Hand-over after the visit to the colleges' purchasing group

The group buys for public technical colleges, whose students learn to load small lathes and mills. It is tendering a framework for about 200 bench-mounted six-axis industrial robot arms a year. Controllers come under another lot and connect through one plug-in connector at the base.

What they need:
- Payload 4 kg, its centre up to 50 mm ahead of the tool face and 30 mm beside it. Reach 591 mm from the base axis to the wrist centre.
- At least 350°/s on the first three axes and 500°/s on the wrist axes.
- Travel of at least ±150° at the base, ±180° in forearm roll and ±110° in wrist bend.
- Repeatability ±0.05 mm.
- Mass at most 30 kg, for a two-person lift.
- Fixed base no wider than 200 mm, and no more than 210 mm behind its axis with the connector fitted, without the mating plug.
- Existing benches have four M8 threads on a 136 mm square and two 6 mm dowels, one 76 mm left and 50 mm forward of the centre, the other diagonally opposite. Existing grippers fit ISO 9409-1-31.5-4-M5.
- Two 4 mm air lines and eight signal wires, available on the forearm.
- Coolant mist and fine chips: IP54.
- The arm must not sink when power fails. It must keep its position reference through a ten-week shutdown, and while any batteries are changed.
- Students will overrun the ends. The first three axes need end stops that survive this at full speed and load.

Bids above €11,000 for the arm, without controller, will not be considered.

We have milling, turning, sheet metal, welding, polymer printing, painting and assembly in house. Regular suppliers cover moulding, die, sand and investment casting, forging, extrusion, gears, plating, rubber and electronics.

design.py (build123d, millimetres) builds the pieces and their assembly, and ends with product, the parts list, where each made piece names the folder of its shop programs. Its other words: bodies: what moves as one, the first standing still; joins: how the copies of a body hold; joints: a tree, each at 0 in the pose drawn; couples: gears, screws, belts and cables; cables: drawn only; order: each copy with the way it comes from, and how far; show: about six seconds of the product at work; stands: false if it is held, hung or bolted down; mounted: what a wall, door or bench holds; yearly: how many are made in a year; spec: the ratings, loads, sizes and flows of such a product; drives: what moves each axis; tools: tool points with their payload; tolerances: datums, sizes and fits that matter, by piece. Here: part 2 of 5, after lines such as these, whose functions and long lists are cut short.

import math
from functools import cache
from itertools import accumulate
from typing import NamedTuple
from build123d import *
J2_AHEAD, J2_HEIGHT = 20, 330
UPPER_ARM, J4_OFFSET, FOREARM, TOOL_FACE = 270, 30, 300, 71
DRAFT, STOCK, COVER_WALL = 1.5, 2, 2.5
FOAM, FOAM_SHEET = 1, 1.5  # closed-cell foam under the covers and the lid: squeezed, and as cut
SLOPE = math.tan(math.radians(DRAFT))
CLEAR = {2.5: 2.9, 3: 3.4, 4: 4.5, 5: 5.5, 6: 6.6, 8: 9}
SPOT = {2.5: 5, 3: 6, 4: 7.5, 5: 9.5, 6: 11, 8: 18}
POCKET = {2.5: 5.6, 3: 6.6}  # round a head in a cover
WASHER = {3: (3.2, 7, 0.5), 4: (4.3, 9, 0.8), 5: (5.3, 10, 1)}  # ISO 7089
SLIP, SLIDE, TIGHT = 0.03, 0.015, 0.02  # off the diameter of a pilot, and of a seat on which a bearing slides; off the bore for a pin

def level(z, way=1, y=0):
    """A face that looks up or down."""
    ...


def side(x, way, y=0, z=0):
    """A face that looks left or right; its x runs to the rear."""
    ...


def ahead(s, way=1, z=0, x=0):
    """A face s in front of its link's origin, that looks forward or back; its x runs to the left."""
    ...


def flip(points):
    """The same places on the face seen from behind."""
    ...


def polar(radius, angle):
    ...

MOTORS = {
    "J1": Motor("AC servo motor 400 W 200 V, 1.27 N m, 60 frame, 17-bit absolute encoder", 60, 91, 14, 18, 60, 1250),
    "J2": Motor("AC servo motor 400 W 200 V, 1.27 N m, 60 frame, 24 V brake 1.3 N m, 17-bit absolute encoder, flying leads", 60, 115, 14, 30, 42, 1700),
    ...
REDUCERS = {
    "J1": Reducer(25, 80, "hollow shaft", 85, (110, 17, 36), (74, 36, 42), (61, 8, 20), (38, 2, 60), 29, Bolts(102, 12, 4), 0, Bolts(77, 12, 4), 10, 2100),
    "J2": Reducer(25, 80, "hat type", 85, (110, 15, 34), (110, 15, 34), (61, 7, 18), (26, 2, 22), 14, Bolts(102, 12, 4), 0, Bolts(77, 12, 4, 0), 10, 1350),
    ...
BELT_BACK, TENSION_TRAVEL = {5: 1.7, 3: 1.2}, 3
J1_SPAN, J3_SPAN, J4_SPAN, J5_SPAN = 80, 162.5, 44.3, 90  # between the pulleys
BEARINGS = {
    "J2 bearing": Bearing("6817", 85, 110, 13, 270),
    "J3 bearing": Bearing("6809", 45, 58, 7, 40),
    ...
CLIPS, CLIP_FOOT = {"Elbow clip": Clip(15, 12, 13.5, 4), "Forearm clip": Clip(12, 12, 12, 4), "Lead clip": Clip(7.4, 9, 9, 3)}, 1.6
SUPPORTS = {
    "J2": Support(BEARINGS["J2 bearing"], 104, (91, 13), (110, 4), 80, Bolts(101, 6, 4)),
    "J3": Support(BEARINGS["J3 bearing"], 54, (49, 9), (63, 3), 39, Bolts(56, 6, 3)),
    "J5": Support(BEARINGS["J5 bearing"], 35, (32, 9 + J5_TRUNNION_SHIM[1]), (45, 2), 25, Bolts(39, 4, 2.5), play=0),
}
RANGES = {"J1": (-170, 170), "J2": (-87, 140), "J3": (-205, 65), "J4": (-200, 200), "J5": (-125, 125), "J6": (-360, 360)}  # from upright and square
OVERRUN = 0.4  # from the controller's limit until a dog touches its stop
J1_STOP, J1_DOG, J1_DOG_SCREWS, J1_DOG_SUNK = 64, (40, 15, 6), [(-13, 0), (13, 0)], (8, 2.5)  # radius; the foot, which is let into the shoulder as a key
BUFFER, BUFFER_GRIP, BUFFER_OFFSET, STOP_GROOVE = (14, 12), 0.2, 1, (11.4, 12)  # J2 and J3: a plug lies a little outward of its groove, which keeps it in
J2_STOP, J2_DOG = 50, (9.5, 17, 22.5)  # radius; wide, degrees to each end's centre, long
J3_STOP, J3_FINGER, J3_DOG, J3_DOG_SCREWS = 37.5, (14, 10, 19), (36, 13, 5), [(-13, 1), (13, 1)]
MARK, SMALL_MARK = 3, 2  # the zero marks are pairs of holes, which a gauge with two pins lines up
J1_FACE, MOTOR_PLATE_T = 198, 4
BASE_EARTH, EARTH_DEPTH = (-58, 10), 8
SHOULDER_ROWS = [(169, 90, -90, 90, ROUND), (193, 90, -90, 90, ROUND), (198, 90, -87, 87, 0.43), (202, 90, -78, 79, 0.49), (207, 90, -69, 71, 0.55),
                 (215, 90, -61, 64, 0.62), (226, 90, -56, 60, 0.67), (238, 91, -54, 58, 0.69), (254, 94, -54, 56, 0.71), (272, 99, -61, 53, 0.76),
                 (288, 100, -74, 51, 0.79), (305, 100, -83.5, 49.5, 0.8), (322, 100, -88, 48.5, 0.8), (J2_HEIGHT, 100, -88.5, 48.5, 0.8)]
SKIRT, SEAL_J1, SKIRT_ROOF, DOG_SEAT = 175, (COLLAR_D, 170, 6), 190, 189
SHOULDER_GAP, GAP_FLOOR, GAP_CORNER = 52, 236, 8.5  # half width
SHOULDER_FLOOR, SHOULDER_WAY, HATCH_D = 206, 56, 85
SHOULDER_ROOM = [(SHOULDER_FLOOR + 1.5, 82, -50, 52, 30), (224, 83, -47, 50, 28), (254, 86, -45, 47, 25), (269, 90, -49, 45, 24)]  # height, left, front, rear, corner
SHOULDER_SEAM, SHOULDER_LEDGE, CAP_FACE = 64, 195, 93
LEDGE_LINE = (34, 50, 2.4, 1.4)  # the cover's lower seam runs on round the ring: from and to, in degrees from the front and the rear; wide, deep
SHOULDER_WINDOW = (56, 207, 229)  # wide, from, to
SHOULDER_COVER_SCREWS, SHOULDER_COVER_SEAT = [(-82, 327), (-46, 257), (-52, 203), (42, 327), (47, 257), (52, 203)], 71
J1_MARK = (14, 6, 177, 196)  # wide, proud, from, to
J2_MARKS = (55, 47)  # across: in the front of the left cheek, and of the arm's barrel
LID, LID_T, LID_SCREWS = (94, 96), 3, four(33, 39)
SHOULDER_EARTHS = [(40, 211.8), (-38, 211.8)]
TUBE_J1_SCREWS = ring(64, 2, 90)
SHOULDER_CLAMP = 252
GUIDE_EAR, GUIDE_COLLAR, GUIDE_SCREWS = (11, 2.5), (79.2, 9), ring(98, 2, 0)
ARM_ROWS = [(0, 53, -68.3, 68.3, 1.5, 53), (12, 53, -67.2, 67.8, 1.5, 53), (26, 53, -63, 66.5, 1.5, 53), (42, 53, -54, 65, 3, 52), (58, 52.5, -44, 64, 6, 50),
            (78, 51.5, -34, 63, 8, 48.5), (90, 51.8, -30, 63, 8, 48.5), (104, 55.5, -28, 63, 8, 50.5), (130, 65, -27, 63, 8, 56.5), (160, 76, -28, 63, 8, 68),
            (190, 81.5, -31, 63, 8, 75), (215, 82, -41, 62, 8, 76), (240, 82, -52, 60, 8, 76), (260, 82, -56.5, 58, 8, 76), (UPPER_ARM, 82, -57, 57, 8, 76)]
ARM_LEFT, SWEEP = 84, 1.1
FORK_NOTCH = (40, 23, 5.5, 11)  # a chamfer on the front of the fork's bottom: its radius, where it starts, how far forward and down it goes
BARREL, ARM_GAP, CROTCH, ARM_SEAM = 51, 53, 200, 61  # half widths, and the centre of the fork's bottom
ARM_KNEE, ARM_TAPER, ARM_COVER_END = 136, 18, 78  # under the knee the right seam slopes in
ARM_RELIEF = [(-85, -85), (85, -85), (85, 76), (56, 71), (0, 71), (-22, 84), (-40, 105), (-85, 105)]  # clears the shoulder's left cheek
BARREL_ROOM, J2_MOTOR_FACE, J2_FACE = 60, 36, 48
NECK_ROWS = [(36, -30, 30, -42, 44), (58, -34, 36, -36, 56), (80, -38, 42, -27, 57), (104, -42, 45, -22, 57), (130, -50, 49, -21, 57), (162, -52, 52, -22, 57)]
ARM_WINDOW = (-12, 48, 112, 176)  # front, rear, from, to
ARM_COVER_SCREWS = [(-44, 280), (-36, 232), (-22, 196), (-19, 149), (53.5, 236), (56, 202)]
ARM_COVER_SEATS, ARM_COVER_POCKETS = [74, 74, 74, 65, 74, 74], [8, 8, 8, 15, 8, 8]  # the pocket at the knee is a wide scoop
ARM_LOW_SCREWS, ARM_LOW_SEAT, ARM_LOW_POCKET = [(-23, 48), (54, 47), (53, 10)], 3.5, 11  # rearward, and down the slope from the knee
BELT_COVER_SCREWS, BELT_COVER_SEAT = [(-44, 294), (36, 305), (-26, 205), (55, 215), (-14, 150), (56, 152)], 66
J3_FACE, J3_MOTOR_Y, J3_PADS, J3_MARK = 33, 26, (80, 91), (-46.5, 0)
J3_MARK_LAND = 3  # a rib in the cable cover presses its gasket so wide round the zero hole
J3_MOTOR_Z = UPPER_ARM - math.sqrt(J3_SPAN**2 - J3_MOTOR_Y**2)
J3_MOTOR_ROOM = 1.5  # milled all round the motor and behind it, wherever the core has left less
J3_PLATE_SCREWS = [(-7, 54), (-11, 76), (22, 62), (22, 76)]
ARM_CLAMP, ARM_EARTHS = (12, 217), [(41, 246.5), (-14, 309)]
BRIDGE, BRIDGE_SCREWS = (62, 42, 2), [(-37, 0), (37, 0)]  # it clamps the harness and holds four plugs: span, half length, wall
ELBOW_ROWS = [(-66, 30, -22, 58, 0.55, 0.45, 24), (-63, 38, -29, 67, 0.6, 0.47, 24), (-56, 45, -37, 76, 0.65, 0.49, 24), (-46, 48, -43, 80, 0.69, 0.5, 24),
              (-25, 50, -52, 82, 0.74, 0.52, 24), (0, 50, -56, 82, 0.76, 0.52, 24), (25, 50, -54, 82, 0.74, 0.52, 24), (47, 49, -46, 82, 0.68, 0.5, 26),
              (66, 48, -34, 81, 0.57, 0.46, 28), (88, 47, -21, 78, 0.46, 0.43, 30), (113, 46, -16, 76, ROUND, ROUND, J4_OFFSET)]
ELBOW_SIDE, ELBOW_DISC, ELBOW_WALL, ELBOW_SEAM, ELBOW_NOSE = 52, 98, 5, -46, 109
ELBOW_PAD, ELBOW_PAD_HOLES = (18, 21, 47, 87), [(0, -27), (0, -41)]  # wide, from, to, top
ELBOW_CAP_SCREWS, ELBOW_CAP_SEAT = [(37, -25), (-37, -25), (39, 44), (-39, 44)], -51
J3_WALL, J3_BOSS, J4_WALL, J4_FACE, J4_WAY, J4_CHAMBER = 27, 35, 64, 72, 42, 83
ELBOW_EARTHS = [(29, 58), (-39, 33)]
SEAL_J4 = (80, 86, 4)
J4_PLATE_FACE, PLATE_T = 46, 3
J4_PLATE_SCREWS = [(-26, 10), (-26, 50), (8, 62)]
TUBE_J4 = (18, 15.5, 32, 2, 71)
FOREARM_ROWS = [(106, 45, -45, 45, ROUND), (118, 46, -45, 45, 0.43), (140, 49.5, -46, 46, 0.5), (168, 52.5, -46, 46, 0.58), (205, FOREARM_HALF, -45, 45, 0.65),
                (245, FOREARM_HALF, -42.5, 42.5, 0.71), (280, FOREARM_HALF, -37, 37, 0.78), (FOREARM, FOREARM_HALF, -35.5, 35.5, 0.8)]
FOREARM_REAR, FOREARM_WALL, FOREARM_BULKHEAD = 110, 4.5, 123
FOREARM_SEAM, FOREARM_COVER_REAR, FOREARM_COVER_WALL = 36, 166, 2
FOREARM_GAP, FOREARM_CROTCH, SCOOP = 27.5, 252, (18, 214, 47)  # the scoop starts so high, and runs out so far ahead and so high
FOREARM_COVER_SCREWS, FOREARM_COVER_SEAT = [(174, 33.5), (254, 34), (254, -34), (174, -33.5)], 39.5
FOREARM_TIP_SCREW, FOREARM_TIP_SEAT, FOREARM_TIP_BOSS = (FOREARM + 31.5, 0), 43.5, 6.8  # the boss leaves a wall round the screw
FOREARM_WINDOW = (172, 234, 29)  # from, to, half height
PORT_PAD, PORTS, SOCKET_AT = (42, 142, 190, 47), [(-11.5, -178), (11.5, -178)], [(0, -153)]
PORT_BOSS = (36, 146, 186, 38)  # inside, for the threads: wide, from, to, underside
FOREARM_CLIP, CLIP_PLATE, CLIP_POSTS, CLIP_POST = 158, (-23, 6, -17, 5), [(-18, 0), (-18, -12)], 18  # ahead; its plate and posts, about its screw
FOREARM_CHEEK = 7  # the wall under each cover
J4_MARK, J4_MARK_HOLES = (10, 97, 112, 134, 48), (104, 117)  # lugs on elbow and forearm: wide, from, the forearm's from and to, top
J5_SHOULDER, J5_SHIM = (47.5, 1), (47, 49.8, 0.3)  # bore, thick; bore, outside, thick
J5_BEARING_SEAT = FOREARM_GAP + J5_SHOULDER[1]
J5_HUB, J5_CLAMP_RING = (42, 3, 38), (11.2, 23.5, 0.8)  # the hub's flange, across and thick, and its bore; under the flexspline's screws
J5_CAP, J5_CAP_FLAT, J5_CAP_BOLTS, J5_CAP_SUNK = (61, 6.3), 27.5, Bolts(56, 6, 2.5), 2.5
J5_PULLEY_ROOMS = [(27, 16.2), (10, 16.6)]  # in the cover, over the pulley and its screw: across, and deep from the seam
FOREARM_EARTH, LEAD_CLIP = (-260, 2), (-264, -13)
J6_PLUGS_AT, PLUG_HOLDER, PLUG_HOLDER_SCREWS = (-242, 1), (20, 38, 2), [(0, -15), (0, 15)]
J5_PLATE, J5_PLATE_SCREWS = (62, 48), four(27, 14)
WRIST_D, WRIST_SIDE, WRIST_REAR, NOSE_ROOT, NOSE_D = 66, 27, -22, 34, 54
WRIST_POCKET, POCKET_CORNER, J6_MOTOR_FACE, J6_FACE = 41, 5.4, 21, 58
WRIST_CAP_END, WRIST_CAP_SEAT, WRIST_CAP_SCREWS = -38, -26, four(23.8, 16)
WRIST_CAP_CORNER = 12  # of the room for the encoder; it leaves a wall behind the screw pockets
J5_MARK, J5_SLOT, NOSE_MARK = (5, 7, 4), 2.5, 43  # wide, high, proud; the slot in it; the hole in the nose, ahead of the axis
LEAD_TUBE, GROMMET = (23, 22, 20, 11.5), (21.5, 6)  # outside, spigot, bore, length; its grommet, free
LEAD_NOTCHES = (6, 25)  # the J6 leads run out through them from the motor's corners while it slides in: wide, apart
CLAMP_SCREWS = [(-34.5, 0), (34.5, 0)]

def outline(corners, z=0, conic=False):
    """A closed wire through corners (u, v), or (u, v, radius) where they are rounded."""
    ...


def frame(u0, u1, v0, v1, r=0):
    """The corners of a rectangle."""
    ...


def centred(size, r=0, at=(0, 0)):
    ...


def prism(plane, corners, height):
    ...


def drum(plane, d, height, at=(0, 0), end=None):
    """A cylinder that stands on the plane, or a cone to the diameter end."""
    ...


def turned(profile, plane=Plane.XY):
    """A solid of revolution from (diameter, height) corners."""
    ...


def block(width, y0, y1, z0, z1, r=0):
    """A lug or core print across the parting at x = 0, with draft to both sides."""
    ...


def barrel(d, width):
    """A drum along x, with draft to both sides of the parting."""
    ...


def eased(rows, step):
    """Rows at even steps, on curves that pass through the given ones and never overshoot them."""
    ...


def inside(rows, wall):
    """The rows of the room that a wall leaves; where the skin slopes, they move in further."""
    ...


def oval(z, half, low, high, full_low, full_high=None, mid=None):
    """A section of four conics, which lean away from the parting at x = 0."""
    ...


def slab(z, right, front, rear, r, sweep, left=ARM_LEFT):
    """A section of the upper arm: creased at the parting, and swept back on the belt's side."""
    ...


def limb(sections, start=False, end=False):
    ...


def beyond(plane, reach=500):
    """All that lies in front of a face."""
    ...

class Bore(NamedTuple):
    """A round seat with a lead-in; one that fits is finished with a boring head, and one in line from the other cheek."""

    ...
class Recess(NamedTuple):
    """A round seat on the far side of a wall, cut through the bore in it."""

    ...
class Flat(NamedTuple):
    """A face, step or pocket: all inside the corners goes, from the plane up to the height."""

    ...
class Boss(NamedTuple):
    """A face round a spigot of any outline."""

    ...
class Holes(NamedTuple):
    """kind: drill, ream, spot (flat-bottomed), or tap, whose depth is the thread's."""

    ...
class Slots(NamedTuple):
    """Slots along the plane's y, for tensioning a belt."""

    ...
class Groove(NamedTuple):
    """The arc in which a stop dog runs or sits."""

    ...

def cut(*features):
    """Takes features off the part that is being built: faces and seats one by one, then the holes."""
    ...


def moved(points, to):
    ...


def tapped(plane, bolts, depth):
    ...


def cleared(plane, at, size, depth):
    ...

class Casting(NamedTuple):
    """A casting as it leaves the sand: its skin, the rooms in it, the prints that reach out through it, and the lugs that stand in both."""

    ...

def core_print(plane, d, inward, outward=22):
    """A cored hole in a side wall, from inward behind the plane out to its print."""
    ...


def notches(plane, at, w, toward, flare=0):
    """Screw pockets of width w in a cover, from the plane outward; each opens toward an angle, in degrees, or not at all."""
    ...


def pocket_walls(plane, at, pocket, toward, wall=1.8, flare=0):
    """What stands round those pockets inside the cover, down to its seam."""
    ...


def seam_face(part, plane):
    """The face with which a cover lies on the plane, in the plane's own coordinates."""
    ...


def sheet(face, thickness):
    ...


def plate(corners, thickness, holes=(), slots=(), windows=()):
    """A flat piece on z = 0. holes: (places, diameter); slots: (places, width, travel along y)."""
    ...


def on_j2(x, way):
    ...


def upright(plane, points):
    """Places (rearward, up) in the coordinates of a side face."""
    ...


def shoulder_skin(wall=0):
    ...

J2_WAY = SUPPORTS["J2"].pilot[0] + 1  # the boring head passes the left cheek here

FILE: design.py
@cache
def shoulder_casting():
    j2, loose, x, ledge = REDUCERS["J2"], SHOULDER_GAP + 1, -SHOULDER_SEAM - STOCK, SHOULDER_LEDGE + STOCK + 0.5
    with BuildPart() as skin:
        add(shoulder_skin())
        add(prism(ahead(100), [(x, ledge), (x, 420), (x - 40, 420), (x - 40, ledge - 40 * SLOPE)], -200), mode=Mode.SUBTRACT)
        add(prism(ahead(100), [(-100, 160), (100, 160), (100, SKIRT - STOCK + 0.2), (0, SKIRT - STOCK - 100 * SLOPE), (-100, SKIRT - STOCK + 0.2)], -200), mode=Mode.SUBTRACT)
        add(beyond(side(CAP_FACE + STOCK, 1)), mode=Mode.SUBTRACT)
        (start, end, wide, deep), r, z = LEDGE_LINE, SHOULDER_ROWS[0][1], SHOULDER_LEDGE + FOAM / 2
        line = Solid.revolve(Plane.YZ * Face(outline([(r - deep, z), (r + deep, z - wide), (r + deep, z + wide)])), end - start, Axis.Z)
        add([Rot(0, 0, turn) * line for turn in (start, 180 - end)], mode=Mode.SUBTRACT)
        wide, proud, low, high = J1_MARK
        add(block(wide, -SHOULDER_ROWS[0][1] - proud, -80, low, high) - beyond(Plane((0, -90, high), z_dir=(0, -1, 0.75))))
    with BuildPart() as room:
        add(Solid.make_loft([outline([(-SHOULDER_GAP, front, 12), (left, front, r), (left, rear, r), (-SHOULDER_GAP, rear, 12)], z) for z, left, front, rear, r in SHOULDER_ROOM], ruled=True))
        add(prism(ahead(100), frame(-110, loose + 8, GAP_FLOOR - 6, 400, 6), -200), mode=Mode.SUBTRACT)
    skirt = turned([(0, 140), (SEAL_J1[1] - 6, 140), (SEAL_J1[1] - 6, SKIRT_ROOF, 3), (REDUCERS["J1"].output_d - 2 * STOCK, SKIRT_ROOF), (REDUCERS["J1"].output_d - 2 * STOCK, J1_FACE - STOCK),
                    (SHOULDER_WAY - 2 * STOCK, J1_FACE - STOCK), (SHOULDER_WAY - 2 * STOCK, SHOULDER_FLOOR + 6), (HATCH_D, SHOULDER_FLOOR + 6), (HATCH_D, GAP_FLOOR + 3), (0, GAP_FLOOR + 3)])
    gap = prism(ahead(120), frame(-loose, loose, GAP_FLOOR, 440, GAP_CORNER), -220) & block(2 * loose + 2, -112, 84, GAP_FLOOR - 5, 422)
    wide, low, high = SHOULDER_WINDOW
    window = Solid.make_loft([Plane.YZ * outline(frame(i - wide / 2, wide / 2 - i, low + i, high - i, 6), x) for x, i in ((-40, 0), (-85, 1.2))], ruled=True)
    seats = [core_print(on_j2(-SHOULDER_SEAM, -1), SUPPORTS["J2"].pilot[0] - 2 * STOCK, 20), core_print(on_j2(CAP_FACE, 1), J2_WAY - 2 * STOCK, 48),
             core_print(on_j2(CAP_FACE, 1), j2.flange[0] - 2 * STOCK, CAP_FACE - J2_FACE - j2.flange[1] - STOCK, 25)]
    pads = [drum(on_j2(way * (loose + 1), -way), 131, 2 + STOCK).cut(seat) for way, seat in zip((-1, 1), seats)]
    dog_pad = prism(level(DOG_SEAT - STOCK), centred((J1_DOG[0] + 4, J1_DOG[1] + 4), 4, (0, -J1_STOP)), 6)
    return Casting(skin.part, [room.part], [skirt & block(200, -100, 100, 148, 300), gap, window, *seats], [*pads, dog_pad])


J2_RING_SEAT = J2_FACE + REDUCERS["J2"].flange[1]
J2_DOG_SCREWS = REDUCERS["J2"].ring.at[8:10]  # the two lowest of the reducer's screws hold the dog
SHOULDER_RIGHT_FACE = side(-SHOULDER_SEAM, -1)
SHOULDER_UNDER = [
    Flat(level(SKIRT, -1), centred((220, 220)), 6),
    Bore(level(SKIRT, -1), SEAL_J1[1], SEAL_J1[2] + 1, 0.5, True),
    Bore(level(SKIRT_ROOF, -1), REDUCERS["J1"].output_d, J1_FACE - SKIRT_ROOF, 0.8, True),
    Bore(level(J1_FACE, -1), SHOULDER_WAY, SHOULDER_FLOOR - J1_FACE + 7),
    Recess(level(SHOULDER_FLOOR, -1), HATCH_D + 1, 8, SHOULDER_WAY),
    cleared(level(J1_FACE, -1), REDUCERS["J1"].output.at, 4, 9),
    Holes(level(J1_FACE, -1), TUBE_J1_SCREWS, 3, 10, "tap"),
    Flat(level(DOG_SEAT, -1), centred((J1_DOG[0] + 12, J1_DOG[1] + 9), 6.5, (0, J1_STOP)), STOCK + 1),
    Slots(Plane((0, -J1_STOP, DOG_SEAT), (0, 1, 0), (0, 0, -1)), [(0, 0)], J1_DOG[1] + 0.1, J1_DOG[0] - J1_DOG[1], J1_DOG[2]),
    Holes(level(DOG_SEAT + J1_DOG[2], -1), moved(J1_DOG_SCREWS, (0, J1_STOP)), 4, 8, "tap"),
]
SHOULDER_RIGHT = [
    Flat(SHOULDER_RIGHT_FACE, upright(SHOULDER_RIGHT_FACE, frame(-125, 125, SHOULDER_LEDGE, 425)), 30),
    Bore(on_j2(-SHOULDER_SEAM, -1), SUPPORTS["J2"].pilot[0], SHOULDER_SEAM - SHOULDER_GAP + STOCK + 1, 0.8, in_line=True),
    Recess(on_j2(-SHOULDER_GAP, -1), 138, 5, SUPPORTS["J2"].pilot[0]),
    tapped(on_j2(-SHOULDER_SEAM, -1), SUPPORTS["J2"].bolts, 8),
    Holes(SHOULDER_RIGHT_FACE, upright(SHOULDER_RIGHT_FACE, SHOULDER_COVER_SCREWS + moved(CLAMP_SCREWS, (0, SHOULDER_CLAMP))), 3, 7, "tap"),
    Holes(SHOULDER_RIGHT_FACE, upright(SHOULDER_RIGHT_FACE, SHOULDER_EARTHS), 4, EARTH_DEPTH, "tap"),
]
SHOULDER_LEFT = [
    Flat(on_j2(CAP_FACE, 1), frame(-90, 90, -110, 90), 4),
    Bore(on_j2(CAP_FACE, 1), REDUCERS["J2"].flange[0], CAP_FACE - J2_RING_SEAT, 0.8, True),
    Bore(on_j2(J2_RING_SEAT, 1), J2_WAY, J2_RING_SEAT - SHOULDER_GAP + STOCK + 1),
    Groove(on_j2(J2_RING_SEAT, 1), J2_STOP, 270 - J2_DOG[1], 270 + J2_DOG[1], J2_DOG[0] + 0.1, J2_RING_SEAT - SHOULDER_GAP + STOCK + 0.5),
    Recess(on_j2(SHOULDER_GAP, 1), 138, 5, J2_WAY),
    Holes(on_j2(J2_RING_SEAT, 1), [p for p in REDUCERS["J2"].ring.at if p not in J2_DOG_SCREWS], 4, J2_RING_SEAT - SHOULDER_GAP + 1.5, "tap"),
]
SHOULDER_LID = [Holes(level(GAP_FLOOR), LID_SCREWS, 4, 8, "tap")]
SHOULDER_MARKS = [Holes(ahead(J2_AHEAD + 70), [(J2_MARKS[0], J2_HEIGHT)], MARK, 6), Holes(ahead(SHOULDER_ROWS[0][1] + J1_MARK[1]), [(0, J1_MARK[2] + 5)], MARK, 4)]


def make_shoulder():
    with BuildPart() as shoulder:
        add(shoulder_casting().solid())
        cut(*SHOULDER_UNDER, *SHOULDER_RIGHT, *SHOULDER_LEFT, *SHOULDER_LID, *SHOULDER_MARKS)
    return shoulder.part


def lands(face, screws, size, toward, behind=None):
    """What stays of a cover round its screws, down to the casting: it takes their force, and sets the gasket's squeeze. The gasket passes inside."""
    half = CLEAR[size] / 2 + 1.2
    shape = lambda b: [(-b, -half, 0.8 * b), (16, -half), (16, half), (-b, half, 0.8 * b)]
    return [prism(Plane(face.offset(-2).location * Pos(p) * Rot(0, 0, 180 if aim is None else aim)), shape(b), 4)
            for p, aim, b in zip(screws, toward, behind or [half] * len(screws))]


def foam_room(face):
    return prism(face.offset(-1), centred((900, 900)), 1 + FOAM)


def cover(outer, room, face, screws, seats, size, toward, flare=0, gap=None, behind=None, widths=None):
    """A shell on a casting's face, with a screw pocket at each place. seats: how far the heads stand off the face; gap: the gasket's room."""
    widths = widths or [POCKET[size]] * len(screws)
    walls = [pocket_walls(face, [p], w, [aim], flare=flare)[0] for p, w, aim in zip(screws, widths, toward)]
    pockets = [notches(face.offset(seat), [p], w, [aim], flare)[0] for p, w, seat, aim in zip(screws, widths, seats, toward)]
    holes = [drum(face.offset(-1), CLEAR[size], 30, p) for p in screws]
    with BuildPart() as shell:
        add(outer)
        add(room.cut(*walls), mode=Mode.SUBTRACT, clean=False)
        add((gap or foam_room(face)).cut(*lands(face, screws, size, toward, behind)), mode=Mode.SUBTRACT, clean=False)
        add(pockets, mode=Mode.SUBTRACT, clean=False)
        add(holes, mode=Mode.SUBTRACT, clean=False)
    return shell.part


def foam_gasket(shell, face):
    return sheet(seam_face(shell, face.offset(FOAM)), FOAM_SHEET)


@cache
def make_shoulder_cover():
    face = SHOULDER_RIGHT_FACE
    outer = shoulder_skin() & beyond(face) & beyond(level(SHOULDER_LEDGE + 1))
    room = shoulder_skin(COVER_WALL) & beyond(face.offset(-1)) & beyond(level(SHOULDER_LEDGE + 1 + COVER_WALL))
    screws = upright(face, SHOULDER_COVER_SCREWS)
    return cover(outer, room, face, screws, [SHOULDER_COVER_SEAT - SHOULDER_SEAM] * 6, 3, [180 if y < 0 else 0 for y, _ in screws], 2.5)


def make_shoulder_gasket():
    return foam_gasket(make_shoulder_cover(), SHOULDER_RIGHT_FACE)


def make_shoulder_lid():
    return plate(centred(LID, 8), LID_T, [(LID_SCREWS, CLEAR[4])])


def make_lid_gasket():
    """Its notches take the washers on which the lid is screwed down."""
    notched = [(x, y + math.copysign(5, y)) for x, y in LID_SCREWS]
    return plate(centred((LID[0] - 2, LID[1] - 2), 8), FOAM_SHEET, [([(0, 0)], HATCH_D - 1)], [(notched, WASHER[5][1] + 0.4, 10)])


# ================================================================ upper arm
def on_j3(x, way):
    return side(x, way, 0, UPPER_ARM)


ARM_RIGHT_FACE, ARM_LEFT_FACE = side(-ARM_SEAM, -1), side(ARM_SEAM, 1)
ARM_SLOPE = Plane((-ARM_SEAM, 0, ARM_KNEE), (0, 1, 0), (-math.cos(math.radians(ARM_TAPER)), 0, -math.sin(math.radians(ARM_TAPER))))
ARM_SLOPE_END = (ARM_KNEE - ARM_COVER_END) / math.cos(math.radians(ARM_TAPER))


@cache
def arm_skin(wall=0):
    rows = eased(ARM_ROWS, 6)
    if wall:
        rows = [(*row[:4], max(row[4] - wall, 1), row[5] - 0.4 * wall, ARM_LEFT - wall) for row in inside(rows, wall)]
    return limb([slab(*row) for row in rows], start=not wall, end=True)


def right_of_arm(off, end):
    """All beyond the arm's right seam, raised by off, down to end on its slope."""
    slope = prism(ARM_SLOPE.offset(off), frame(-100, 100, -60, end), 80)
    return slope.fuse(beyond(ARM_RIGHT_FACE.offset(off)) & beyond(level(ARM_KNEE - 10)))


def relief(x, grow):
    face = offset(Face(outline(ARM_RELIEF)), grow, kind=Kind.INTERSECTION, mode=Mode.PRIVATE).face()
    return Solid.extrude(side(x, 1) * face, (60, 0, 0))


def fork(half, top):
    return [(-half, CROTCH - half, half), (half, CROTCH - half, half), (half, top), (-half, top)]


def fork_notch(wall=0):
    r, start, forward, down = FORK_NOTCH
    profile = [(0, start - wall), (2 * r, start - wall), (2 * (r + down + wall), start + forward - wall / 2), (2 * (r + down + wall), 60), (0, 60)]
    return turned(profile, ahead(0, 1, CROTCH - ARM_GAP - 0.5 + r))


@cache
def arm_casting():
    j2, j3, loose = SUPPORTS["J2"], REDUCERS["J3"], ARM_GAP + 0.5
    with BuildPart() as skin:
        add(arm_skin())
        add(right_of_arm(STOCK, ARM_SLOPE_END - STOCK), mode=Mode.SUBTRACT)
        add(beyond(ARM_LEFT_FACE.offset(STOCK)), mode=Mode.SUBTRACT)
        add(relief(BARREL + STOCK + 0.6, -STOCK), mode=Mode.SUBTRACT)
    with BuildPart() as room:
        add(Solid.make_loft([outline(frame(*row[1:], 7), row[0]) for row in NECK_ROWS], ruled=True))
        add(turned([(0, -34), (2 * BARREL_ROOM, -34, 5), (2 * BARREL_ROOM, J2_MOTOR_FACE - STOCK, 5), (0, J2_MOTOR_FACE - STOCK)], side(0, 1)))
    gap = (prism(ahead(120), fork(loose, 380), -240) & block(2 * loose + 2, -80, 86, 100, 350)).fuse(fork_notch())
    front, rear, low, high = ARM_WINDOW
    wall = prism(ahead(120), fork(loose + 5, 380), -240)
    taper = lambda corners, xs: Solid.make_loft([Plane.YZ * outline(frame(corners[0] + i, corners[1] - i, corners[2] + i, corners[3] - i, 6.5), x) for x, i in xs], ruled=True)
    motor = MOTORS["J3"].frame / 2
    windows = [taper(ARM_WINDOW, ((-36, 0), (-85, 1.3))).cut(wall), taper((J3_MOTOR_Y - motor + 1, J3_MOTOR_Y + motor - 1, J3_MOTOR_Z - motor - 1, J3_MOTOR_Z + motor), ((30, 0), (85, 1.4)))]
    seats = [core_print(side(-BARREL, -1), j2.shoulder - 2 * STOCK, 22), core_print(side(BARREL, 1), MOTORS["J2"].pilot - 2 * STOCK, 22),
             core_print(on_j3(-ARM_SEAM, -1), SUPPORTS["J3"].pilot[0] - 2 * STOCK, 14), core_print(on_j3(ARM_SEAM, 1), j3.body[0] - 2 * STOCK, 14)]
    pads = [drum(on_j3(way * (loose + 1), -way), d - 2, 1.5 + STOCK).cut(seat) for way, d, seat in zip((-1, 1), J3_PADS, seats[2:])]
    under = CROTCH - loose - 5.2  # a pad under the fork's wall ends the motor's pocket
    end_pad = prism(ahead(120), [(-13, under), (13, under), (30, under + 11), (-30, under + 11)], -240)
    return Casting(skin.part, [room.part.cut(wall, fork_notch(3)).cut(end_pad)], [gap, *windows, *seats], pads)


class Track(NamedTuple):
    """The groove in which a dog runs, with a buffer at each end."""

    joint: str
    plane: Plane
    radius: float
    dog_at: float  # its angle on the face when the joint is at zero
    half: float  # degrees from there to the centre of each round end
    width: float  # the dog's

    @property
    def ends(self):
        a, b, apart = self.radius, self.radius + BUFFER_OFFSET, (self.width + BUFFER[0]) / 2
        beyond = self.half + math.degrees(math.acos((a * a + b * b - apart * apart) / (2 * a * b))) + OVERRUN
        first, last = sorted(self.dog_at - self.plane.z_dir.X * limit for limit in RANGES[self.joint])
        return first - beyond, last + beyond

    seats = property(lambda t: [t.plane.shift_origin(t.plane.from_local_coords(polar(t.radius + BUFFER_OFFSET, angle))) for angle in t.ends])
    features = property(lambda t: [Groove(t.plane, t.radius, *t.ends, *STOP_GROOVE), *[Bore(seat, BUFFER[0] - BUFFER_GRIP, STOP_GROOVE[1]) for seat in t.seats]])


TRACKS = {
    "J2": Track("J2", side(BARREL, 1), J2_STOP, 270, J2_DOG[1], J2_DOG[0]),
    "J3": Track("J3", side(-ELBOW_SIDE, -1), J3_STOP, 0, math.degrees(math.atan2(J3_FINGER[0] - J3_FINGER[1], 2 * J3_STOP)), J3_FINGER[1]),
}
J3_DOG_FACE = Plane(on_j3(-ARM_SEAM, -1).location * Pos(J3_STOP, 0) * Rot(0, 0, -90))  # its y runs outward

ARM_RIGHT = [
    Flat(ARM_RIGHT_FACE, upright(ARM_RIGHT_FACE, frame(-90, 90, 105, 360)), 4),
    Flat(side(-BARREL, -1), upright(ARM_RIGHT_FACE, frame(-95, 95, -95, 100)), 4),
    Bore(side(-BARREL, -1), BEARINGS["J2 bearing"].seat, BEARINGS["J2 bearing"].width, 0.8, True),
    Bore(side(BEARINGS["J2 bearing"].width - BARREL, -1), SUPPORTS["J2"].shoulder, 7),
    Bore(side(J2_MOTOR_FACE - STOCK - 1, -1), 86, STOCK + 1),
    Bore(side(J2_MOTOR_FACE, -1), MOTORS["J2"].pilot + 4.4, 1.2),
    Bore(on_j3(-ARM_SEAM, -1), SUPPORTS["J3"].pilot[0], ARM_SEAM - ARM_GAP + STOCK + 1, 0.5, in_line=True),
    Recess(on_j3(-ARM_GAP, -1), J3_PADS[0], 4, SUPPORTS["J3"].pilot[0]),
    Slots(on_j3(-ARM_SEAM, -1), [(J3_STOP, 0)], J3_FINGER[1] + 0.1, J3_FINGER[0] - J3_FINGER[1], ARM_SEAM - ARM_GAP + STOCK + 0.5),
    Holes(side(J2_MOTOR_FACE, -1), REDUCERS["J2"].output.at, SPOT[4], 4.5, "spot"),
    tapped(on_j3(-ARM_SEAM, -1), SUPPORTS["J3"].bolts, ARM_SEAM - ARM_GAP + 1),
    Holes(ARM_RIGHT_FACE, upright(ARM_RIGHT_FACE, ARM_COVER_SCREWS), 4, 9.5, "tap"),
    Holes(ARM_RIGHT_FACE, upright(ARM_RIGHT_FACE, moved(BRIDGE_SCREWS, ARM_CLAMP)), 3, 9, "tap"),
    Holes(J3_DOG_FACE, J3_DOG_SCREWS, 4, ARM_SEAM - ARM_GAP + 1.5, "tap"),
    Holes(ARM_RIGHT_FACE, upright(ARM_RIGHT_FACE, ARM_EARTHS), 4, ARM_SEAM - ARM_GAP + 1.5, "tap"),
    Holes(on_j3(-ARM_SEAM, -1), [J3_MARK], MARK, ARM_SEAM - ARM_GAP + 1, "ream"),
]
ARM_TILTED = [Flat(ARM_SLOPE, frame(-90, 90, -12, ARM_SLOPE_END), 14), Holes(ARM_SLOPE, ARM_LOW_SCREWS, 4, 11, "tap")]
J3_POCKET, J3_POCKET_MOUTH = [MOTORS["J3"].frame + 2 * J3_MOTOR_ROOM + travel for travel in (0, TENSION_TRAVEL)], 28
J3_POCKET_DEPTH = MOTORS["J3"].length + J3_MOTOR_ROOM
ARM_LEFT_SIDE = [
    Flat(ARM_LEFT_FACE, frame(-90, 90, 40, 360), 4),
    Flat(side(BARREL, 1), [(*p, 11 * (k == 5)) for k, p in enumerate(ARM_RELIEF)], 14),
    Bore(side(BARREL, 1), REDUCERS["J2"].output_d, BARREL - J2_FACE, 0.5, True),
    Bore(side(J2_FACE, 1), MOTORS["J2"].pilot + 4.4, 1.2),
    Bore(side(J2_FACE, 1), MOTORS["J2"].pilot, J2_FACE - J2_MOTOR_FACE + 1, 0, True),
    Bore(on_j3(ARM_SEAM, 1), REDUCERS["J3"].body[0], ARM_SEAM - ARM_GAP + STOCK + 1, 0.5, True),
    Recess(on_j3(ARM_GAP, 1), J3_PADS[1], 4, REDUCERS["J3"].body[0]),
    Flat(ARM_LEFT_FACE.offset(-J3_POCKET_MOUTH), centred([size + 0.4 for size in J3_POCKET], 6.5, (J3_MOTOR_Y, J3_MOTOR_Z)), J3_POCKET_MOUTH),
    Flat(ARM_LEFT_FACE.offset(-J3_POCKET_DEPTH), centred(J3_POCKET, 17, (J3_MOTOR_Y, J3_MOTOR_Z)), J3_POCKET_DEPTH - J3_POCKET_MOUTH + 1),
    *TRACKS["J2"].features,
    cleared(side(J2_FACE, 1), REDUCERS["J2"].output.at, 4, 9),
    Holes(side(J2_FACE, 1), MOTORS["J2"].holes, MOTORS["J2"].screw, J2_FACE - J2_MOTOR_FACE + 4, "tap"),
    tapped(on_j3(ARM_SEAM, 1), REDUCERS["J3"].ring, ARM_SEAM - ARM_GAP + 1.5),
    Holes(ARM_LEFT_FACE, moved(J3_PLATE_SCREWS, (J3_MOTOR_Y, J3_MOTOR_Z)), 4, 9, "tap"),
    Holes(ARM_LEFT_FACE, BELT_COVER_SCREWS, 3, 8.5, "tap"),
]
ARM_MARK = Holes(ahead(-ARM_ROWS[0][2]), [(J2_MARKS[1], 0)], MARK, 5)

def make_upper_arm():
    with BuildPart() as arm:
        add(arm_casting().solid())
        cut(*ARM_RIGHT, *ARM_TILTED, *ARM_LEFT_SIDE, ARM_MARK)
    return arm.part


@cache
def make_cable_cover():
    """The upper arm's right cover: deep at the elbow, and thin where the arm narrows."""
    face, slope, low_aims = ARM_RIGHT_FACE, ARM_SLOPE, [180, 0, 0]
    outer = arm_skin() & right_of_arm(0, ARM_SLOPE_END - 0.5)
    rib = pocket_walls(on_j3(-ARM_SEAM, -1), [J3_MARK], MARK, [180], J3_MARK_LAND)
    room = (arm_skin(COVER_WALL) & right_of_arm(-1, ARM_SLOPE_END - 0.5 - COVER_WALL)).cut(*pocket_walls(slope, ARM_LOW_SCREWS, ARM_LOW_POCKET, low_aims), *rib)
    gap = right_of_arm(-1, ARM_SLOPE_END).cut(right_of_arm(FOAM, ARM_SLOPE_END + 5), *lands(slope, ARM_LOW_SCREWS, 4, low_aims))
    shell = cover(outer, room, face, upright(face, ARM_COVER_SCREWS), [x - ARM_SEAM for x in ARM_COVER_SEATS], 4, [None, None, None, 170, 0, 0], 3, gap, widths=ARM_COVER_POCKETS)
    with BuildPart() as part:
        add(shell)
        add(notches(slope.offset(ARM_LOW_SEAT), ARM_LOW_SCREWS, ARM_LOW_POCKET, low_aims), mode=Mode.SUBTRACT, clean=False)
        add([drum(slope.offset(-1), CLEAR[4], 20, p) for p in ARM_LOW_SCREWS], mode=Mode.SUBTRACT, clean=False)
    return part.part


def make_cable_cover_gasket():
    return foam_gasket(make_cable_cover(), ARM_RIGHT_FACE)


def make_slope_gasket():
    """It butts against the cable cover's gasket at the knee."""
    return foam_gasket(make_cable_cover(), ARM_SLOPE)


@cache
def make_belt_cover():
    face = ARM_LEFT_FACE
    outer = (arm_skin() & beyond(face)).cut(relief(BARREL, 0.3))
    room = (arm_skin(COVER_WALL) & beyond(face.offset(-1))).cut(relief(BARREL, 0.3 + COVER_WALL))
    aims = [152, 44, 180, 0, 180, 0]
    return cover(outer, room, face, BELT_COVER_SCREWS, [BELT_COVER_SEAT - ARM_SEAM] * len(aims), 3, aims)


def make_belt_cover_gasket():
    return foam_gasket(make_belt_cover(), ARM_LEFT_FACE)


# ================================================================ elbow
ELBOW_REAR_FACE = ahead(ELBOW_SEAM, -1)


def on_j4(s, way=1):
    return ahead(s, way, J4_OFFSET)


@cache
def elbow_skin(wall=0):
    rows = eased(ELBOW_ROWS, 7)
    return limb([Plane.XZ * oval(*row) for row in (inside(rows, wall) if wall else rows)])


@cache
def elbow_casting():
    j3, j4, bearing = REDUCERS["J3"], REDUCERS["J4"], SUPPORTS["J3"]
    wide, rear, front, top = ELBOW_PAD
    with BuildPart() as skin:
        add(elbow_skin())
        add(barrel(ELBOW_DISC + 2, 2 * (ELBOW_SIDE + STOCK)))
        add(block(wide, -front, -rear, 70, top + STOCK))
        add(block(J4_MARK[0], -ELBOW_NOSE - STOCK - 2, -J4_MARK[1], 70, J4_OFFSET + J4_MARK[4]))
        add(block(120, -ELBOW_NOSE - STOCK - 1, STOCK + 1.5 - ELBOW_SEAM, -100, 120), mode=Mode.INTERSECT)
    room = elbow_skin(ELBOW_WALL) & prism(ahead(J4_WALL - STOCK), centred((200, 300)), ELBOW_SEAM + 5 - J4_WALL + STOCK)
    mouth = [row for row in inside(eased(ELBOW_ROWS, 7), ELBOW_WALL + 0.4) if row[0] > ELBOW_SEAM - 4][0][1:]
    rear_print = limb([Plane.XZ * oval(s, *mouth) for s in (ELBOW_SEAM - 30, ELBOW_SEAM + 8)]) & block(120, -100, 26 - ELBOW_SEAM, -100, 120)
    nose = turned([(0, J4_WALL - 6), (J4_WAY - 2 * STOCK, J4_WALL - 6), (J4_WAY - 2 * STOCK, J4_FACE + 5), (J4_CHAMBER - 3, J4_FACE + 5, 4), (J4_CHAMBER - 3, 150), (0, 150)], on_j4(0))
    seats = [core_print(side(-ELBOW_SIDE, -1), bearing.shoulder - 2 * STOCK, 22), core_print(side(ELBOW_SIDE, 1), j3.body[0] - 1, ELBOW_SIDE - J3_FACE - 5)]
    lugs = [turned([(0, J3_WALL - STOCK), (j3.body[0] + 10, J3_WALL - STOCK, 5), (j3.body[0] + 12, 51), (0, 51)], side(0, 1)).cut(seats[1]),
            turned([(0, J3_BOSS), (ELBOW_DISC - 1, J3_BOSS, 5), (ELBOW_DISC, 51), (0, 51)], side(0, -1)).cut(seats[0])]
    lugs += [drum(ahead(J4_WALL + 1, -1), 12, J4_WALL + 1 - J4_PLATE_FACE + STOCK, p, end=9) for p in flip(J4_PLATE_SCREWS)]
    lugs += [drum(ahead(ELBOW_SEAM - STOCK), 11, 18, p) for p in ELBOW_CAP_SCREWS] + [drum(ahead(ELBOW_SEAM - STOCK), 14, 18, p) for p in ELBOW_EARTHS]
    return Casting(skin.part, [room], [rear_print, nose & block(120, -ELBOW_NOSE - 26, 0, -100, 120), *seats], lugs)


ELBOW_FRONT = [
    Flat(on_j4(ELBOW_NOSE), centred((120, 120)), 5),
    Bore(on_j4(ELBOW_NOSE), J4_CHAMBER, ELBOW_NOSE - J4_FACE - 3),
    Bore(on_j4(ELBOW_NOSE), SEAL_J4[1], SEAL_J4[2], 0.4, True),
    Bore(on_j4(J4_FACE + 3), REDUCERS["J4"].output_d, 3, 0.5, True),
    Bore(on_j4(J4_FACE), J4_WAY, J4_FACE - J4_WALL + STOCK + 1),
    Recess(on_j4(J4_WALL), 55, 4, J4_WAY),
    cleared(on_j4(J4_FACE), REDUCERS["J4"].output.at, 3, J4_FACE - J4_WALL),
]
ELBOW_LEFT = [
    Flat(side(ELBOW_SIDE, 1), centred((120, 120)), 4),
    Bore(side(ELBOW_SIDE, 1), REDUCERS["J3"].body[0] + 3, ELBOW_SIDE - J3_FACE - 3),
    Bore(side(J3_FACE + 3, 1), REDUCERS["J3"].output_d, 3, 0.5, True),
    cleared(side(J3_FACE, 1), REDUCERS["J3"].output.at, REDUCERS["J3"].output.size, J3_FACE - J3_WALL + STOCK),
]
ELBOW_RIGHT = [
    Flat(side(-ELBOW_SIDE, -1), centred((120, 120)), 4),
    Bore(side(-ELBOW_SIDE, -1), SUPPORTS["J3"].shoulder, ELBOW_SIDE - J3_BOSS + 1),
    Bore(side(-ELBOW_SIDE, -1), BEARINGS["J3 bearing"].seat, BEARINGS["J3 bearing"].width, 0.5, True),
    Bore(side(J3_WALL - STOCK - 1, -1), 44, STOCK + 1),
    *TRACKS["J3"].features,
    Holes(side(-ELBOW_SIDE, -1), [J3_MARK], MARK, 4, "ream"),
]
ELBOW_REAR = [
    Flat(ELBOW_REAR_FACE, centred((130, 200)), 5),
    Holes(ahead(J4_PLATE_FACE - STOCK - 1, -1), flip(J4_PLATE_SCREWS), 12, STOCK + 1, "spot"),
    Holes(ELBOW_REAR_FACE, flip(ELBOW_CAP_SCREWS), 3, 7, "tap"),
    Holes(ELBOW_REAR_FACE, flip(ELBOW_EARTHS), 4, EARTH_DEPTH, "tap"),
]
ELBOW_TOP = [Flat(level(ELBOW_PAD[3]), frame(-25, 25, -65, -5), 4), Holes(level(ELBOW_PAD[3]), ELBOW_PAD_HOLES, 4, 5.5, "tap"),
             Holes(level(J4_OFFSET + J4_MARK[4]), [(0, -J4_MARK_HOLES[0])], SMALL_MARK, 2.5)]
ELBOW_POSTS = [Holes(ahead(J4_PLATE_FACE, -1), flip(J4_PLATE_SCREWS), 3, 9, "tap")]


def make_elbow():
    with BuildPart() as elbow:
        add(elbow_casting().solid())
        cut(*ELBOW_FRONT, *ELBOW_LEFT, *ELBOW_RIGHT, *ELBOW_REAR, *ELBOW_TOP, *ELBOW_POSTS)
    return elbow.part


@cache
def make_elbow_cap():
    face, screws = ELBOW_REAR_FACE, flip(ELBOW_CAP_SCREWS)
    room = elbow_skin(COVER_WALL) & prism(face.offset(-1), centred((200, 300)), ELBOW_SEAM - ELBOW_ROWS[0][0] + 1 - COVER_WALL)
    return cover(elbow_skin() & beyond(face), room, face, screws, [ELBOW_SEAM - ELBOW_CAP_SEAT] * 4, 3, [0 if x > 0 else 180 for x, _ in screws])


def make_elbow_gasket():
    return foam_gasket(make_elbow_cap(), ELBOW_REAR_FACE)


# ================================================================ forearm
def on_j5(x, way):
    return side(x, way, -FOREARM, 0)


J5_MOTOR_AT = FOREARM - J5_SPAN
FOREARM_LEFT_FACE, FOREARM_RIGHT_FACE = side(FOREARM_SEAM, 1), side(-FOREARM_SEAM, -1)
FOREARM_SCREWS = [(-s, z) for s, z in (*FOREARM_COVER_SCREWS, FOREARM_TIP_SCREW)]


@cache
def forearm_skin(wall=0):
    rows = eased(FOREARM_ROWS, 9)
    return Plane.XZ * limb([oval(*row) for row in (inside(rows, wall) if wall else rows)], end=True)


def wrist_room(half, wall=0):
    """The fork's gap, with the scoops that let the wrist swing back."""
    low, end, high = SCOOP
    crotch, back_to = FOREARM_CROTCH - wall, end - 1.6 * wall
    side_view = [(-crotch, -low), (-back_to, -high), (-back_to, -80), (-400, -80), (-400, 80), (-back_to, 80), (-back_to, high), (-crotch, low)]
    return prism(side(-half, 1), side_view, 2 * half)


@cache
def forearm_casting():
    (wide, rear, front, top), (mark, _, mark_rear, mark_front, mark_top) = PORT_PAD, J4_MARK
    tip = FOREARM + FOREARM_ROWS[-1][3]
    step = [(FOREARM_SEAM + STOCK, 400), (FOREARM_SEAM + STOCK, FOREARM_COVER_REAR + 2), (FOREARM_SEAM + STOCK + 40, FOREARM_COVER_REAR + 2 - 40 * SLOPE), (FOREARM_SEAM + STOCK + 40, 400)]
    with BuildPart() as skin:
        add(forearm_skin())
        add(block(wide, -front, -rear, 30, top + STOCK, 3))
        add(block(mark, -mark_front, -mark_rear, 30, mark_top))
        add(prism(side(-FOREARM_SEAM + 1, 1), frame(-tip - J5_MARK[2], 5 - tip, -J5_MARK[1] / 2, J5_MARK[1] / 2, 1), FOREARM_SEAM - FOREARM_GAP))
        for way in (-1, 1):
            add(prism(level(-80), [(way * x, -s) for x, s in step], 160), mode=Mode.SUBTRACT)
        add(block(120, -400, STOCK + 0.9 - FOREARM_REAR, -100, 100), mode=Mode.INTERSECT)
    with BuildPart() as room:
        add(forearm_skin(FOREARM_WALL) & prism(ahead(FOREARM_BULKHEAD), centred((200, 200)), 200))
        for way in (-1, 1):
            add(prism(side(way * (FOREARM_SEAM - FOREARM_CHEEK), way), frame(-400, 6 - FOREARM_COVER_REAR, -80, 80), 40), mode=Mode.SUBTRACT)
        add(wrist_room(60, FOREARM_WALL + 0.5), mode=Mode.SUBTRACT)
    gap = wrist_room(FOREARM_GAP + 1) & block(62, -tip - 24, -190, -66, 66)
    taper = lambda way, rear, front, half: Solid.make_loft([Plane.YZ * outline(frame(i - front, -rear - i, i - half, half - i, 6), way * x) for x, i in ((20, 0), (62, 1.1))], ruled=True)
    motor = MOTORS["J5"].frame / 2
    windows = [taper(-1, *FOREARM_WINDOW).cut(wrist_room(80, FOREARM_WALL + 0.5) & beyond(side(-FOREARM_SEAM + 7.5, 1))), taper(1, J5_MOTOR_AT - motor - 1, J5_MOTOR_AT + motor + 1, motor)]
    way_in = drum(ahead(FOREARM_REAR - 30), 22, 50) & block(40, -200, 26 - FOREARM_REAR, -50, 50)
    seats = [core_print(on_j5(-FOREARM_SEAM, -1), SUPPORTS["J5"].pilot[0] - 2 * STOCK, 14), core_print(on_j5(FOREARM_SEAM, 1), J5_SHOULDER[0] - 2 * STOCK, 14)]
    pads = [drum(on_j5(way * (FOREARM_GAP + 2), -way), WRIST_D, 2 + STOCK).cut(seat) for way, seat in zip((-1, 1), seats)]
    boss = block(PORT_BOSS[0], -PORT_BOSS[2], -PORT_BOSS[1], PORT_BOSS[3], top, 3)
    return Casting(skin.part, [room.part], [gap, *windows, way_in, *seats], [*pads, boss])


def forearm_side(face):
    return [Flat(face, frame(-365, -FOREARM_COVER_REAR + 0.5, -70, 70), 18), Holes(face, FOREARM_SCREWS, 2.5, 6, "tap")]


J4_RING_SEAT = J4_FACE + REDUCERS["J4"].flange[2]
FOREARM_BACK = [
    Flat(ahead(FOREARM_REAR, -1), centred((120, 120)), 4),
    Bore(ahead(FOREARM_REAR, -1), REDUCERS["J4"].flange[0], J4_RING_SEAT - FOREARM_REAR, 0.4, True),
    Bore(ahead(J4_RING_SEAT, -1), TUBE_J4[2], TUBE_J4[3]),
    Bore(ahead(J4_RING_SEAT + TUBE_J4[3], -1), 26, FOREARM_BULKHEAD - J4_RING_SEAT),
    tapped(ahead(J4_RING_SEAT, -1), REDUCERS["J4"].ring, 8),
]
FOREARM_FRONT = [Flat(ahead(FOREARM - 35), frame(-FOREARM_GAP, FOREARM_GAP, -60, 60), 78)]
J5_MARK_TIP = FOREARM + FOREARM_ROWS[-1][3] + J5_MARK[2]
FOREARM_CLIP_SCREW = (-FOREARM_CLIP, -CLIPS["Forearm clip"].reach)
FOREARM_LEFT = [
    *forearm_side(FOREARM_LEFT_FACE),
    Bore(on_j5(FOREARM_SEAM, 1), BEARINGS["J5 output bearing"].seat, FOREARM_SEAM - J5_BEARING_SEAT, 0.4, True),
    Bore(on_j5(J5_BEARING_SEAT, 1), J5_SHOULDER[0], J5_SHOULDER[1] + STOCK + 0.5),
    Flat(FOREARM_LEFT_FACE.offset(-9), centred((45, 42), 5.5, (-J5_MOTOR_AT, 0)), 9),
    tapped(on_j5(FOREARM_SEAM, 1), J5_CAP_BOLTS, 6),
    Holes(FOREARM_LEFT_FACE, moved(flip([(v, u) for u, v in J5_PLATE_SCREWS]), (-J5_MOTOR_AT, 0)), 3, 8, "tap"),
    cleared(FOREARM_LEFT_FACE, moved(CLIP_POSTS, FOREARM_CLIP_SCREW), 4, FOREARM_CHEEK + STOCK),
]
FOREARM_RIGHT = [
    *forearm_side(FOREARM_RIGHT_FACE),
    Bore(on_j5(-FOREARM_SEAM, -1), SUPPORTS["J5"].pilot[0], FOREARM_SEAM - FOREARM_GAP + 1, 0.4, in_line=True),
    tapped(on_j5(-FOREARM_SEAM, -1), SUPPORTS["J5"].bolts, 7),
    Slots(Plane((1 - FOREARM_SEAM, -J5_MARK_TIP, 0), (0, 0, 1), (-1, 0, 0)), [(0, 0)], J5_SLOT, J5_SLOT, FOREARM_SEAM - FOREARM_GAP + 1),
    Holes(FOREARM_RIGHT_FACE, upright(FOREARM_RIGHT_FACE, [FOREARM_EARTH]), 4, 9, "tap"),
    Holes(FOREARM_RIGHT_FACE, upright(FOREARM_RIGHT_FACE, [LEAD_CLIP]), 3, 5.5, "tap"),
    Holes(FOREARM_RIGHT_FACE, upright(FOREARM_RIGHT_FACE, moved(PLUG_HOLDER_SCREWS, J6_PLUGS_AT)), 3, 8, "tap"),
]
FOREARM_TOP = [Flat(level(PORT_PAD[3]), frame(-35, 35, -215, -138), 4), Holes(level(PORT_PAD[3]), PORTS + SOCKET_AT, 8, 12, "tap"),
               Holes(level(J4_MARK[4]), [(0, -J4_MARK_HOLES[1])], SMALL_MARK, 2.5)]


def make_forearm():
    with BuildPart() as forearm:
        add(forearm_casting().solid())
        cut(*FOREARM_BACK, *FOREARM_FRONT, *FOREARM_LEFT, *FOREARM_RIGHT, *FOREARM_TOP)
    return forearm.part


@cache
def make_forearm_cover():
    """The left one; the right one is the same piece, turned over."""
    face = FOREARM_LEFT_FACE
    outer = forearm_skin() & beyond(face) & beyond(ahead(FOREARM_COVER_REAR))
    room = forearm_skin(FOREARM_COVER_WALL) & beyond(face.offset(-1)) & beyond(ahead(FOREARM_COVER_REAR + FOREARM_COVER_WALL))
    seats = [x - FOREARM_SEAM for x in [FOREARM_COVER_SEAT] * 4 + [FOREARM_TIP_SEAT]]
    boss = drum(face, FOREARM_TIP_BOSS, seats[-1], FOREARM_SCREWS[-1])
    with BuildPart() as part:
        add(cover(outer + boss, room, face, FOREARM_SCREWS, seats, 2.5, [90, 90, 270, 270, 180], behind=[2.5] * 4 + [0]))
        cap = turned([(0, 0), (J5_CAP[0] + 1, 0), (J5_CAP[0] + 1, J5_CAP[1] - 1.3), (J5_CAP[0] - 2.6, J5_CAP[1] + 0.5), (0, J5_CAP[1] + 0.5)], on_j5(FOREARM_SEAM, 1))
        add(cap - beyond(ahead(FOREARM + J5_CAP_FLAT + 0.5)), mode=Mode.SUBTRACT, clean=False)
        for relieved in J5_PULLEY_ROOMS:
            add(drum(on_j5(FOREARM_SEAM, 1), *relieved), mode=Mode.SUBTRACT, clean=False)
    return part.part


def make_forearm_gasket():
    return foam_gasket(make_forearm_cover(), FOREARM_LEFT_FACE)


# ================================================================ wrist
NOSE_END = J6_FACE - REDUCERS["J6"].flange[2]
WRIST_REAR_FACE = ahead(WRIST_REAR, -1)
NOSE_LENGTH, NOSE_SPIGOT = NOSE_END - NOSE_ROOT, NOSE_ROOT - J6_MOTOR_FACE
NOSE_SCREWS, COLLAR_SCREWS = REDUCERS["J6"].ring.at[::2], REDUCERS["J6"].ring.at[1::2]
J5_HUB_SEAT, LEAD_TUBE_SEAT = J5_BEARING_SEAT - J5_HUB[1], WRIST_SIDE - BEARINGS["J5 bearing"].width - 0.4


@cache
def wrist_casting():
    with BuildPart() as skin:
        add(barrel(WRIST_D + 1, 2 * (WRIST_SIDE + STOCK)))
        add(turned([(0, 0), (NOSE_D + 3, 0), (NOSE_D + 3, 22), (NOSE_D + 0.6, NOSE_ROOT + 4), (0, NOSE_ROOT + 4)], ahead(0)))
        add(block(2 * WRIST_SIDE + 10, -NOSE_ROOT - STOCK - 0.8, STOCK + 0.8 - WRIST_REAR, -60, 60), mode=Mode.INTERSECT)
    half = WRIST_POCKET / 2 - STOCK
    return Casting(skin.part, [], [block(2 * half, -NOSE_ROOT - 22, 22 - WRIST_REAR, -half, half, 4) & drum(ahead(-60), 46, 140)])


WRIST_BACK = [Flat(WRIST_REAR_FACE, centred((80, 80)), 4), Flat(ahead(4, -1), centred((WRIST_POCKET, WRIST_POCKET), POCKET_CORNER), 4 - WRIST_REAR), Holes(WRIST_REAR_FACE, WRIST_CAP_SCREWS, 2.5, 5, "tap")]
WRIST_FRONT = [Flat(ahead(NOSE_ROOT), centred((80, 80)), 4), Flat(ahead(3), centred((WRIST_POCKET, WRIST_POCKET), POCKET_CORNER), NOSE_ROOT - 3), Holes(ahead(NOSE_ROOT), NOSE_SCREWS, 2.5, 8, "tap")]
WRIST_LEFT = [
    Flat(side(WRIST_SIDE, 1), frame(-75, 50, -50, 50), 4),
    Bore(side(WRIST_SIDE, 1), J5_HUB[0], WRIST_SIDE - J5_HUB_SEAT, 0.3, True),
    Holes(side(J5_HUB_SEAT, 1), [(0, 0)], 8, 0.6, "spot"),
    tapped(side(J5_HUB_SEAT, 1), REDUCERS["J5"].output, J5_HUB_SEAT - WRIST_POCKET / 2 + 1),
]
WRIST_RIGHT = [
    Flat(side(-WRIST_SIDE, -1), frame(-75, 50, -50, 50), 4),
    Bore(side(-WRIST_SIDE, -1), SUPPORTS["J5"].shoulder, WRIST_SIDE - LEAD_TUBE_SEAT),
    Bore(side(-WRIST_SIDE, -1), BEARINGS["J5 bearing"].seat, BEARINGS["J5 bearing"].width, 0.3, True),
    Bore(side(-LEAD_TUBE_SEAT, -1), LEAD_TUBE[1], LEAD_TUBE_SEAT - WRIST_POCKET / 2 + 1, 0, True),
    Slots(side(-LEAD_TUBE_SEAT, -1), [(0, 0)], *LEAD_NOTCHES, LEAD_TUBE_SEAT - WRIST_POCKET / 2 + 1),
]


def make_wrist_body():
    with BuildPart() as wrist:
        add(wrist_casting().solid())
        cut(*WRIST_BACK, *WRIST_FRONT, *WRIST_LEFT, *WRIST_RIGHT)
    return wrist.part


NOSE_BACK = [
    Boss(level(0, -1), centred((WRIST_POCKET - 0.1, WRIST_POCKET - 0.1), POCKET_CORNER), NOSE_D + 2, NOSE_SPIGOT),
    Holes(level(-NOSE_SPIGOT, -1), MOTORS["J6"].holes, 3, 7, "tap"),
]
NOSE_FRONT = [Holes(level(NOSE_LENGTH), COLLAR_SCREWS, 2.5, 7.5, "tap"), cleared(level(NOSE_LENGTH), NOSE_SCREWS, 2.5, NOSE_LENGTH + 0.5)]
NOSE_SIDE = [Holes(side(-NOSE_D / 2, -1, 0, NOSE_MARK - NOSE_ROOT), [(0, 0)], SMALL_MARK, 0.8)]


@cache
def make_wrist_cap():
    depth, wide, aims = WRIST_REAR - WRIST_CAP_END, 2 * WRIST_SIDE - 0.6, [0 if x > 0 else 180 for x, _ in WRIST_CAP_SCREWS]
    with BuildPart() as cap:
        with BuildSketch():
            RectangleRounded(wide, 49, 3)
        with BuildSketch(level(depth)):
            RectangleRounded(wide - 6, 44, 5)
        loft()
        fillet(cap.faces().sort_by(Axis.Z)[-1].edges(), 2)
        with BuildSketch():
            RectangleRounded(WRIST_POCKET, WRIST_POCKET, WRIST_CAP_CORNER)
        extrude(amount=depth - 2.5, mode=Mode.SUBTRACT)
        add(notches(level(WRIST_REAR - WRIST_CAP_SEAT), WRIST_CAP_SCREWS, POCKET[2.5], aims), mode=Mode.SUBTRACT)
        add(foam_room(level(0)).cut(*lands(level(0), WRIST_CAP_SCREWS, 2.5, aims, [0] * 4)), mode=Mode.SUBTRACT)
        with Locations(level(depth)), Locations(*WRIST_CAP_SCREWS):
            Hole(CLEAR[2.5] / 2)
    return cap.part


def make_wrist_gasket():
    return foam_gasket(make_wrist_cap(), level(0))


# ================================================================ turned pieces
class Turned(NamedTuple):
    """A ring about z. outside and bore: (diameter, height) corners from the bottom up."""

    outside: list
    bore: list
    features: list = []

    def blank(self):
        low, high = self.outside[0][1], self.outside[-1][1]
        bore = self.bore or [(0, low), (0, high)]
        bore = ([(0, low), (0, bore[0][1])] if bore[0][1] > low else []) + bore + ([(0, bore[-1][1]), (0, high)] if bore[-1][1] < high else [])
        return turned(self.outside + bore[::-1])

    def part(self):
        with BuildPart() as piece:
            add(self.blank())
            cut(*self.features)
        return piece.part


def trunnion(joint):
    """z = 0 lies under the flange, and the spigot slides down into the bearing."""
    s = SUPPORTS[joint]
    (pilot, long), (flange, thick), lead = s.pilot, s.flange, 0.4
    seat, pilot, end, step = s.bearing.bore - SLIDE, pilot - SLIP, -long - s.bearing.width, s.play - long
    holes = [cleared(level(thick), s.bolts.at, s.bolts.size, thick + 0.5)] + [Holes(level(thick), GUIDE_SCREWS, 3, thick + 1, "tap")] * (joint == "J2")
    return Turned([(seat - 2 * lead, end), (seat, end + lead), (seat, step), (pilot - lead, step), (pilot, step + lead / 2), (pilot, 0), (flange, 0), (flange, thick - lead), (flange - 2 * lead, thick)],
                  [(s.way + 2, end), (s.way, end + 1), (s.way, thick - 1.5), (s.way + 3, thick)], holes)


J2_CAP_SEAT, J2_CAP_TOP, J2_CAP_PLUG = 8, 17, (12, 8)


def j2_cap():
    """A key reaches the motor shaft's screw through its plugged centre."""
    j2, seat, top, (plug, floor) = REDUCERS["J2"], J2_CAP_SEAT, J2_CAP_TOP, J2_CAP_PLUG
    d = j2.flange[0] - 0.2
    return Turned([(d - 1, 0), (d, 0.5), (d, seat - 0.5), (d - 1, seat), (93, seat), (93, top - 3), (87, top)], [(90.4, 0), (90.4, 1.5), (72, 1.5), (72, top - floor)],
                  [cleared(level(seat), j2.ring.at, 4, seat + 0.5), Holes(level(top), [(0, 0)], plug, floor + 3, "tap")])
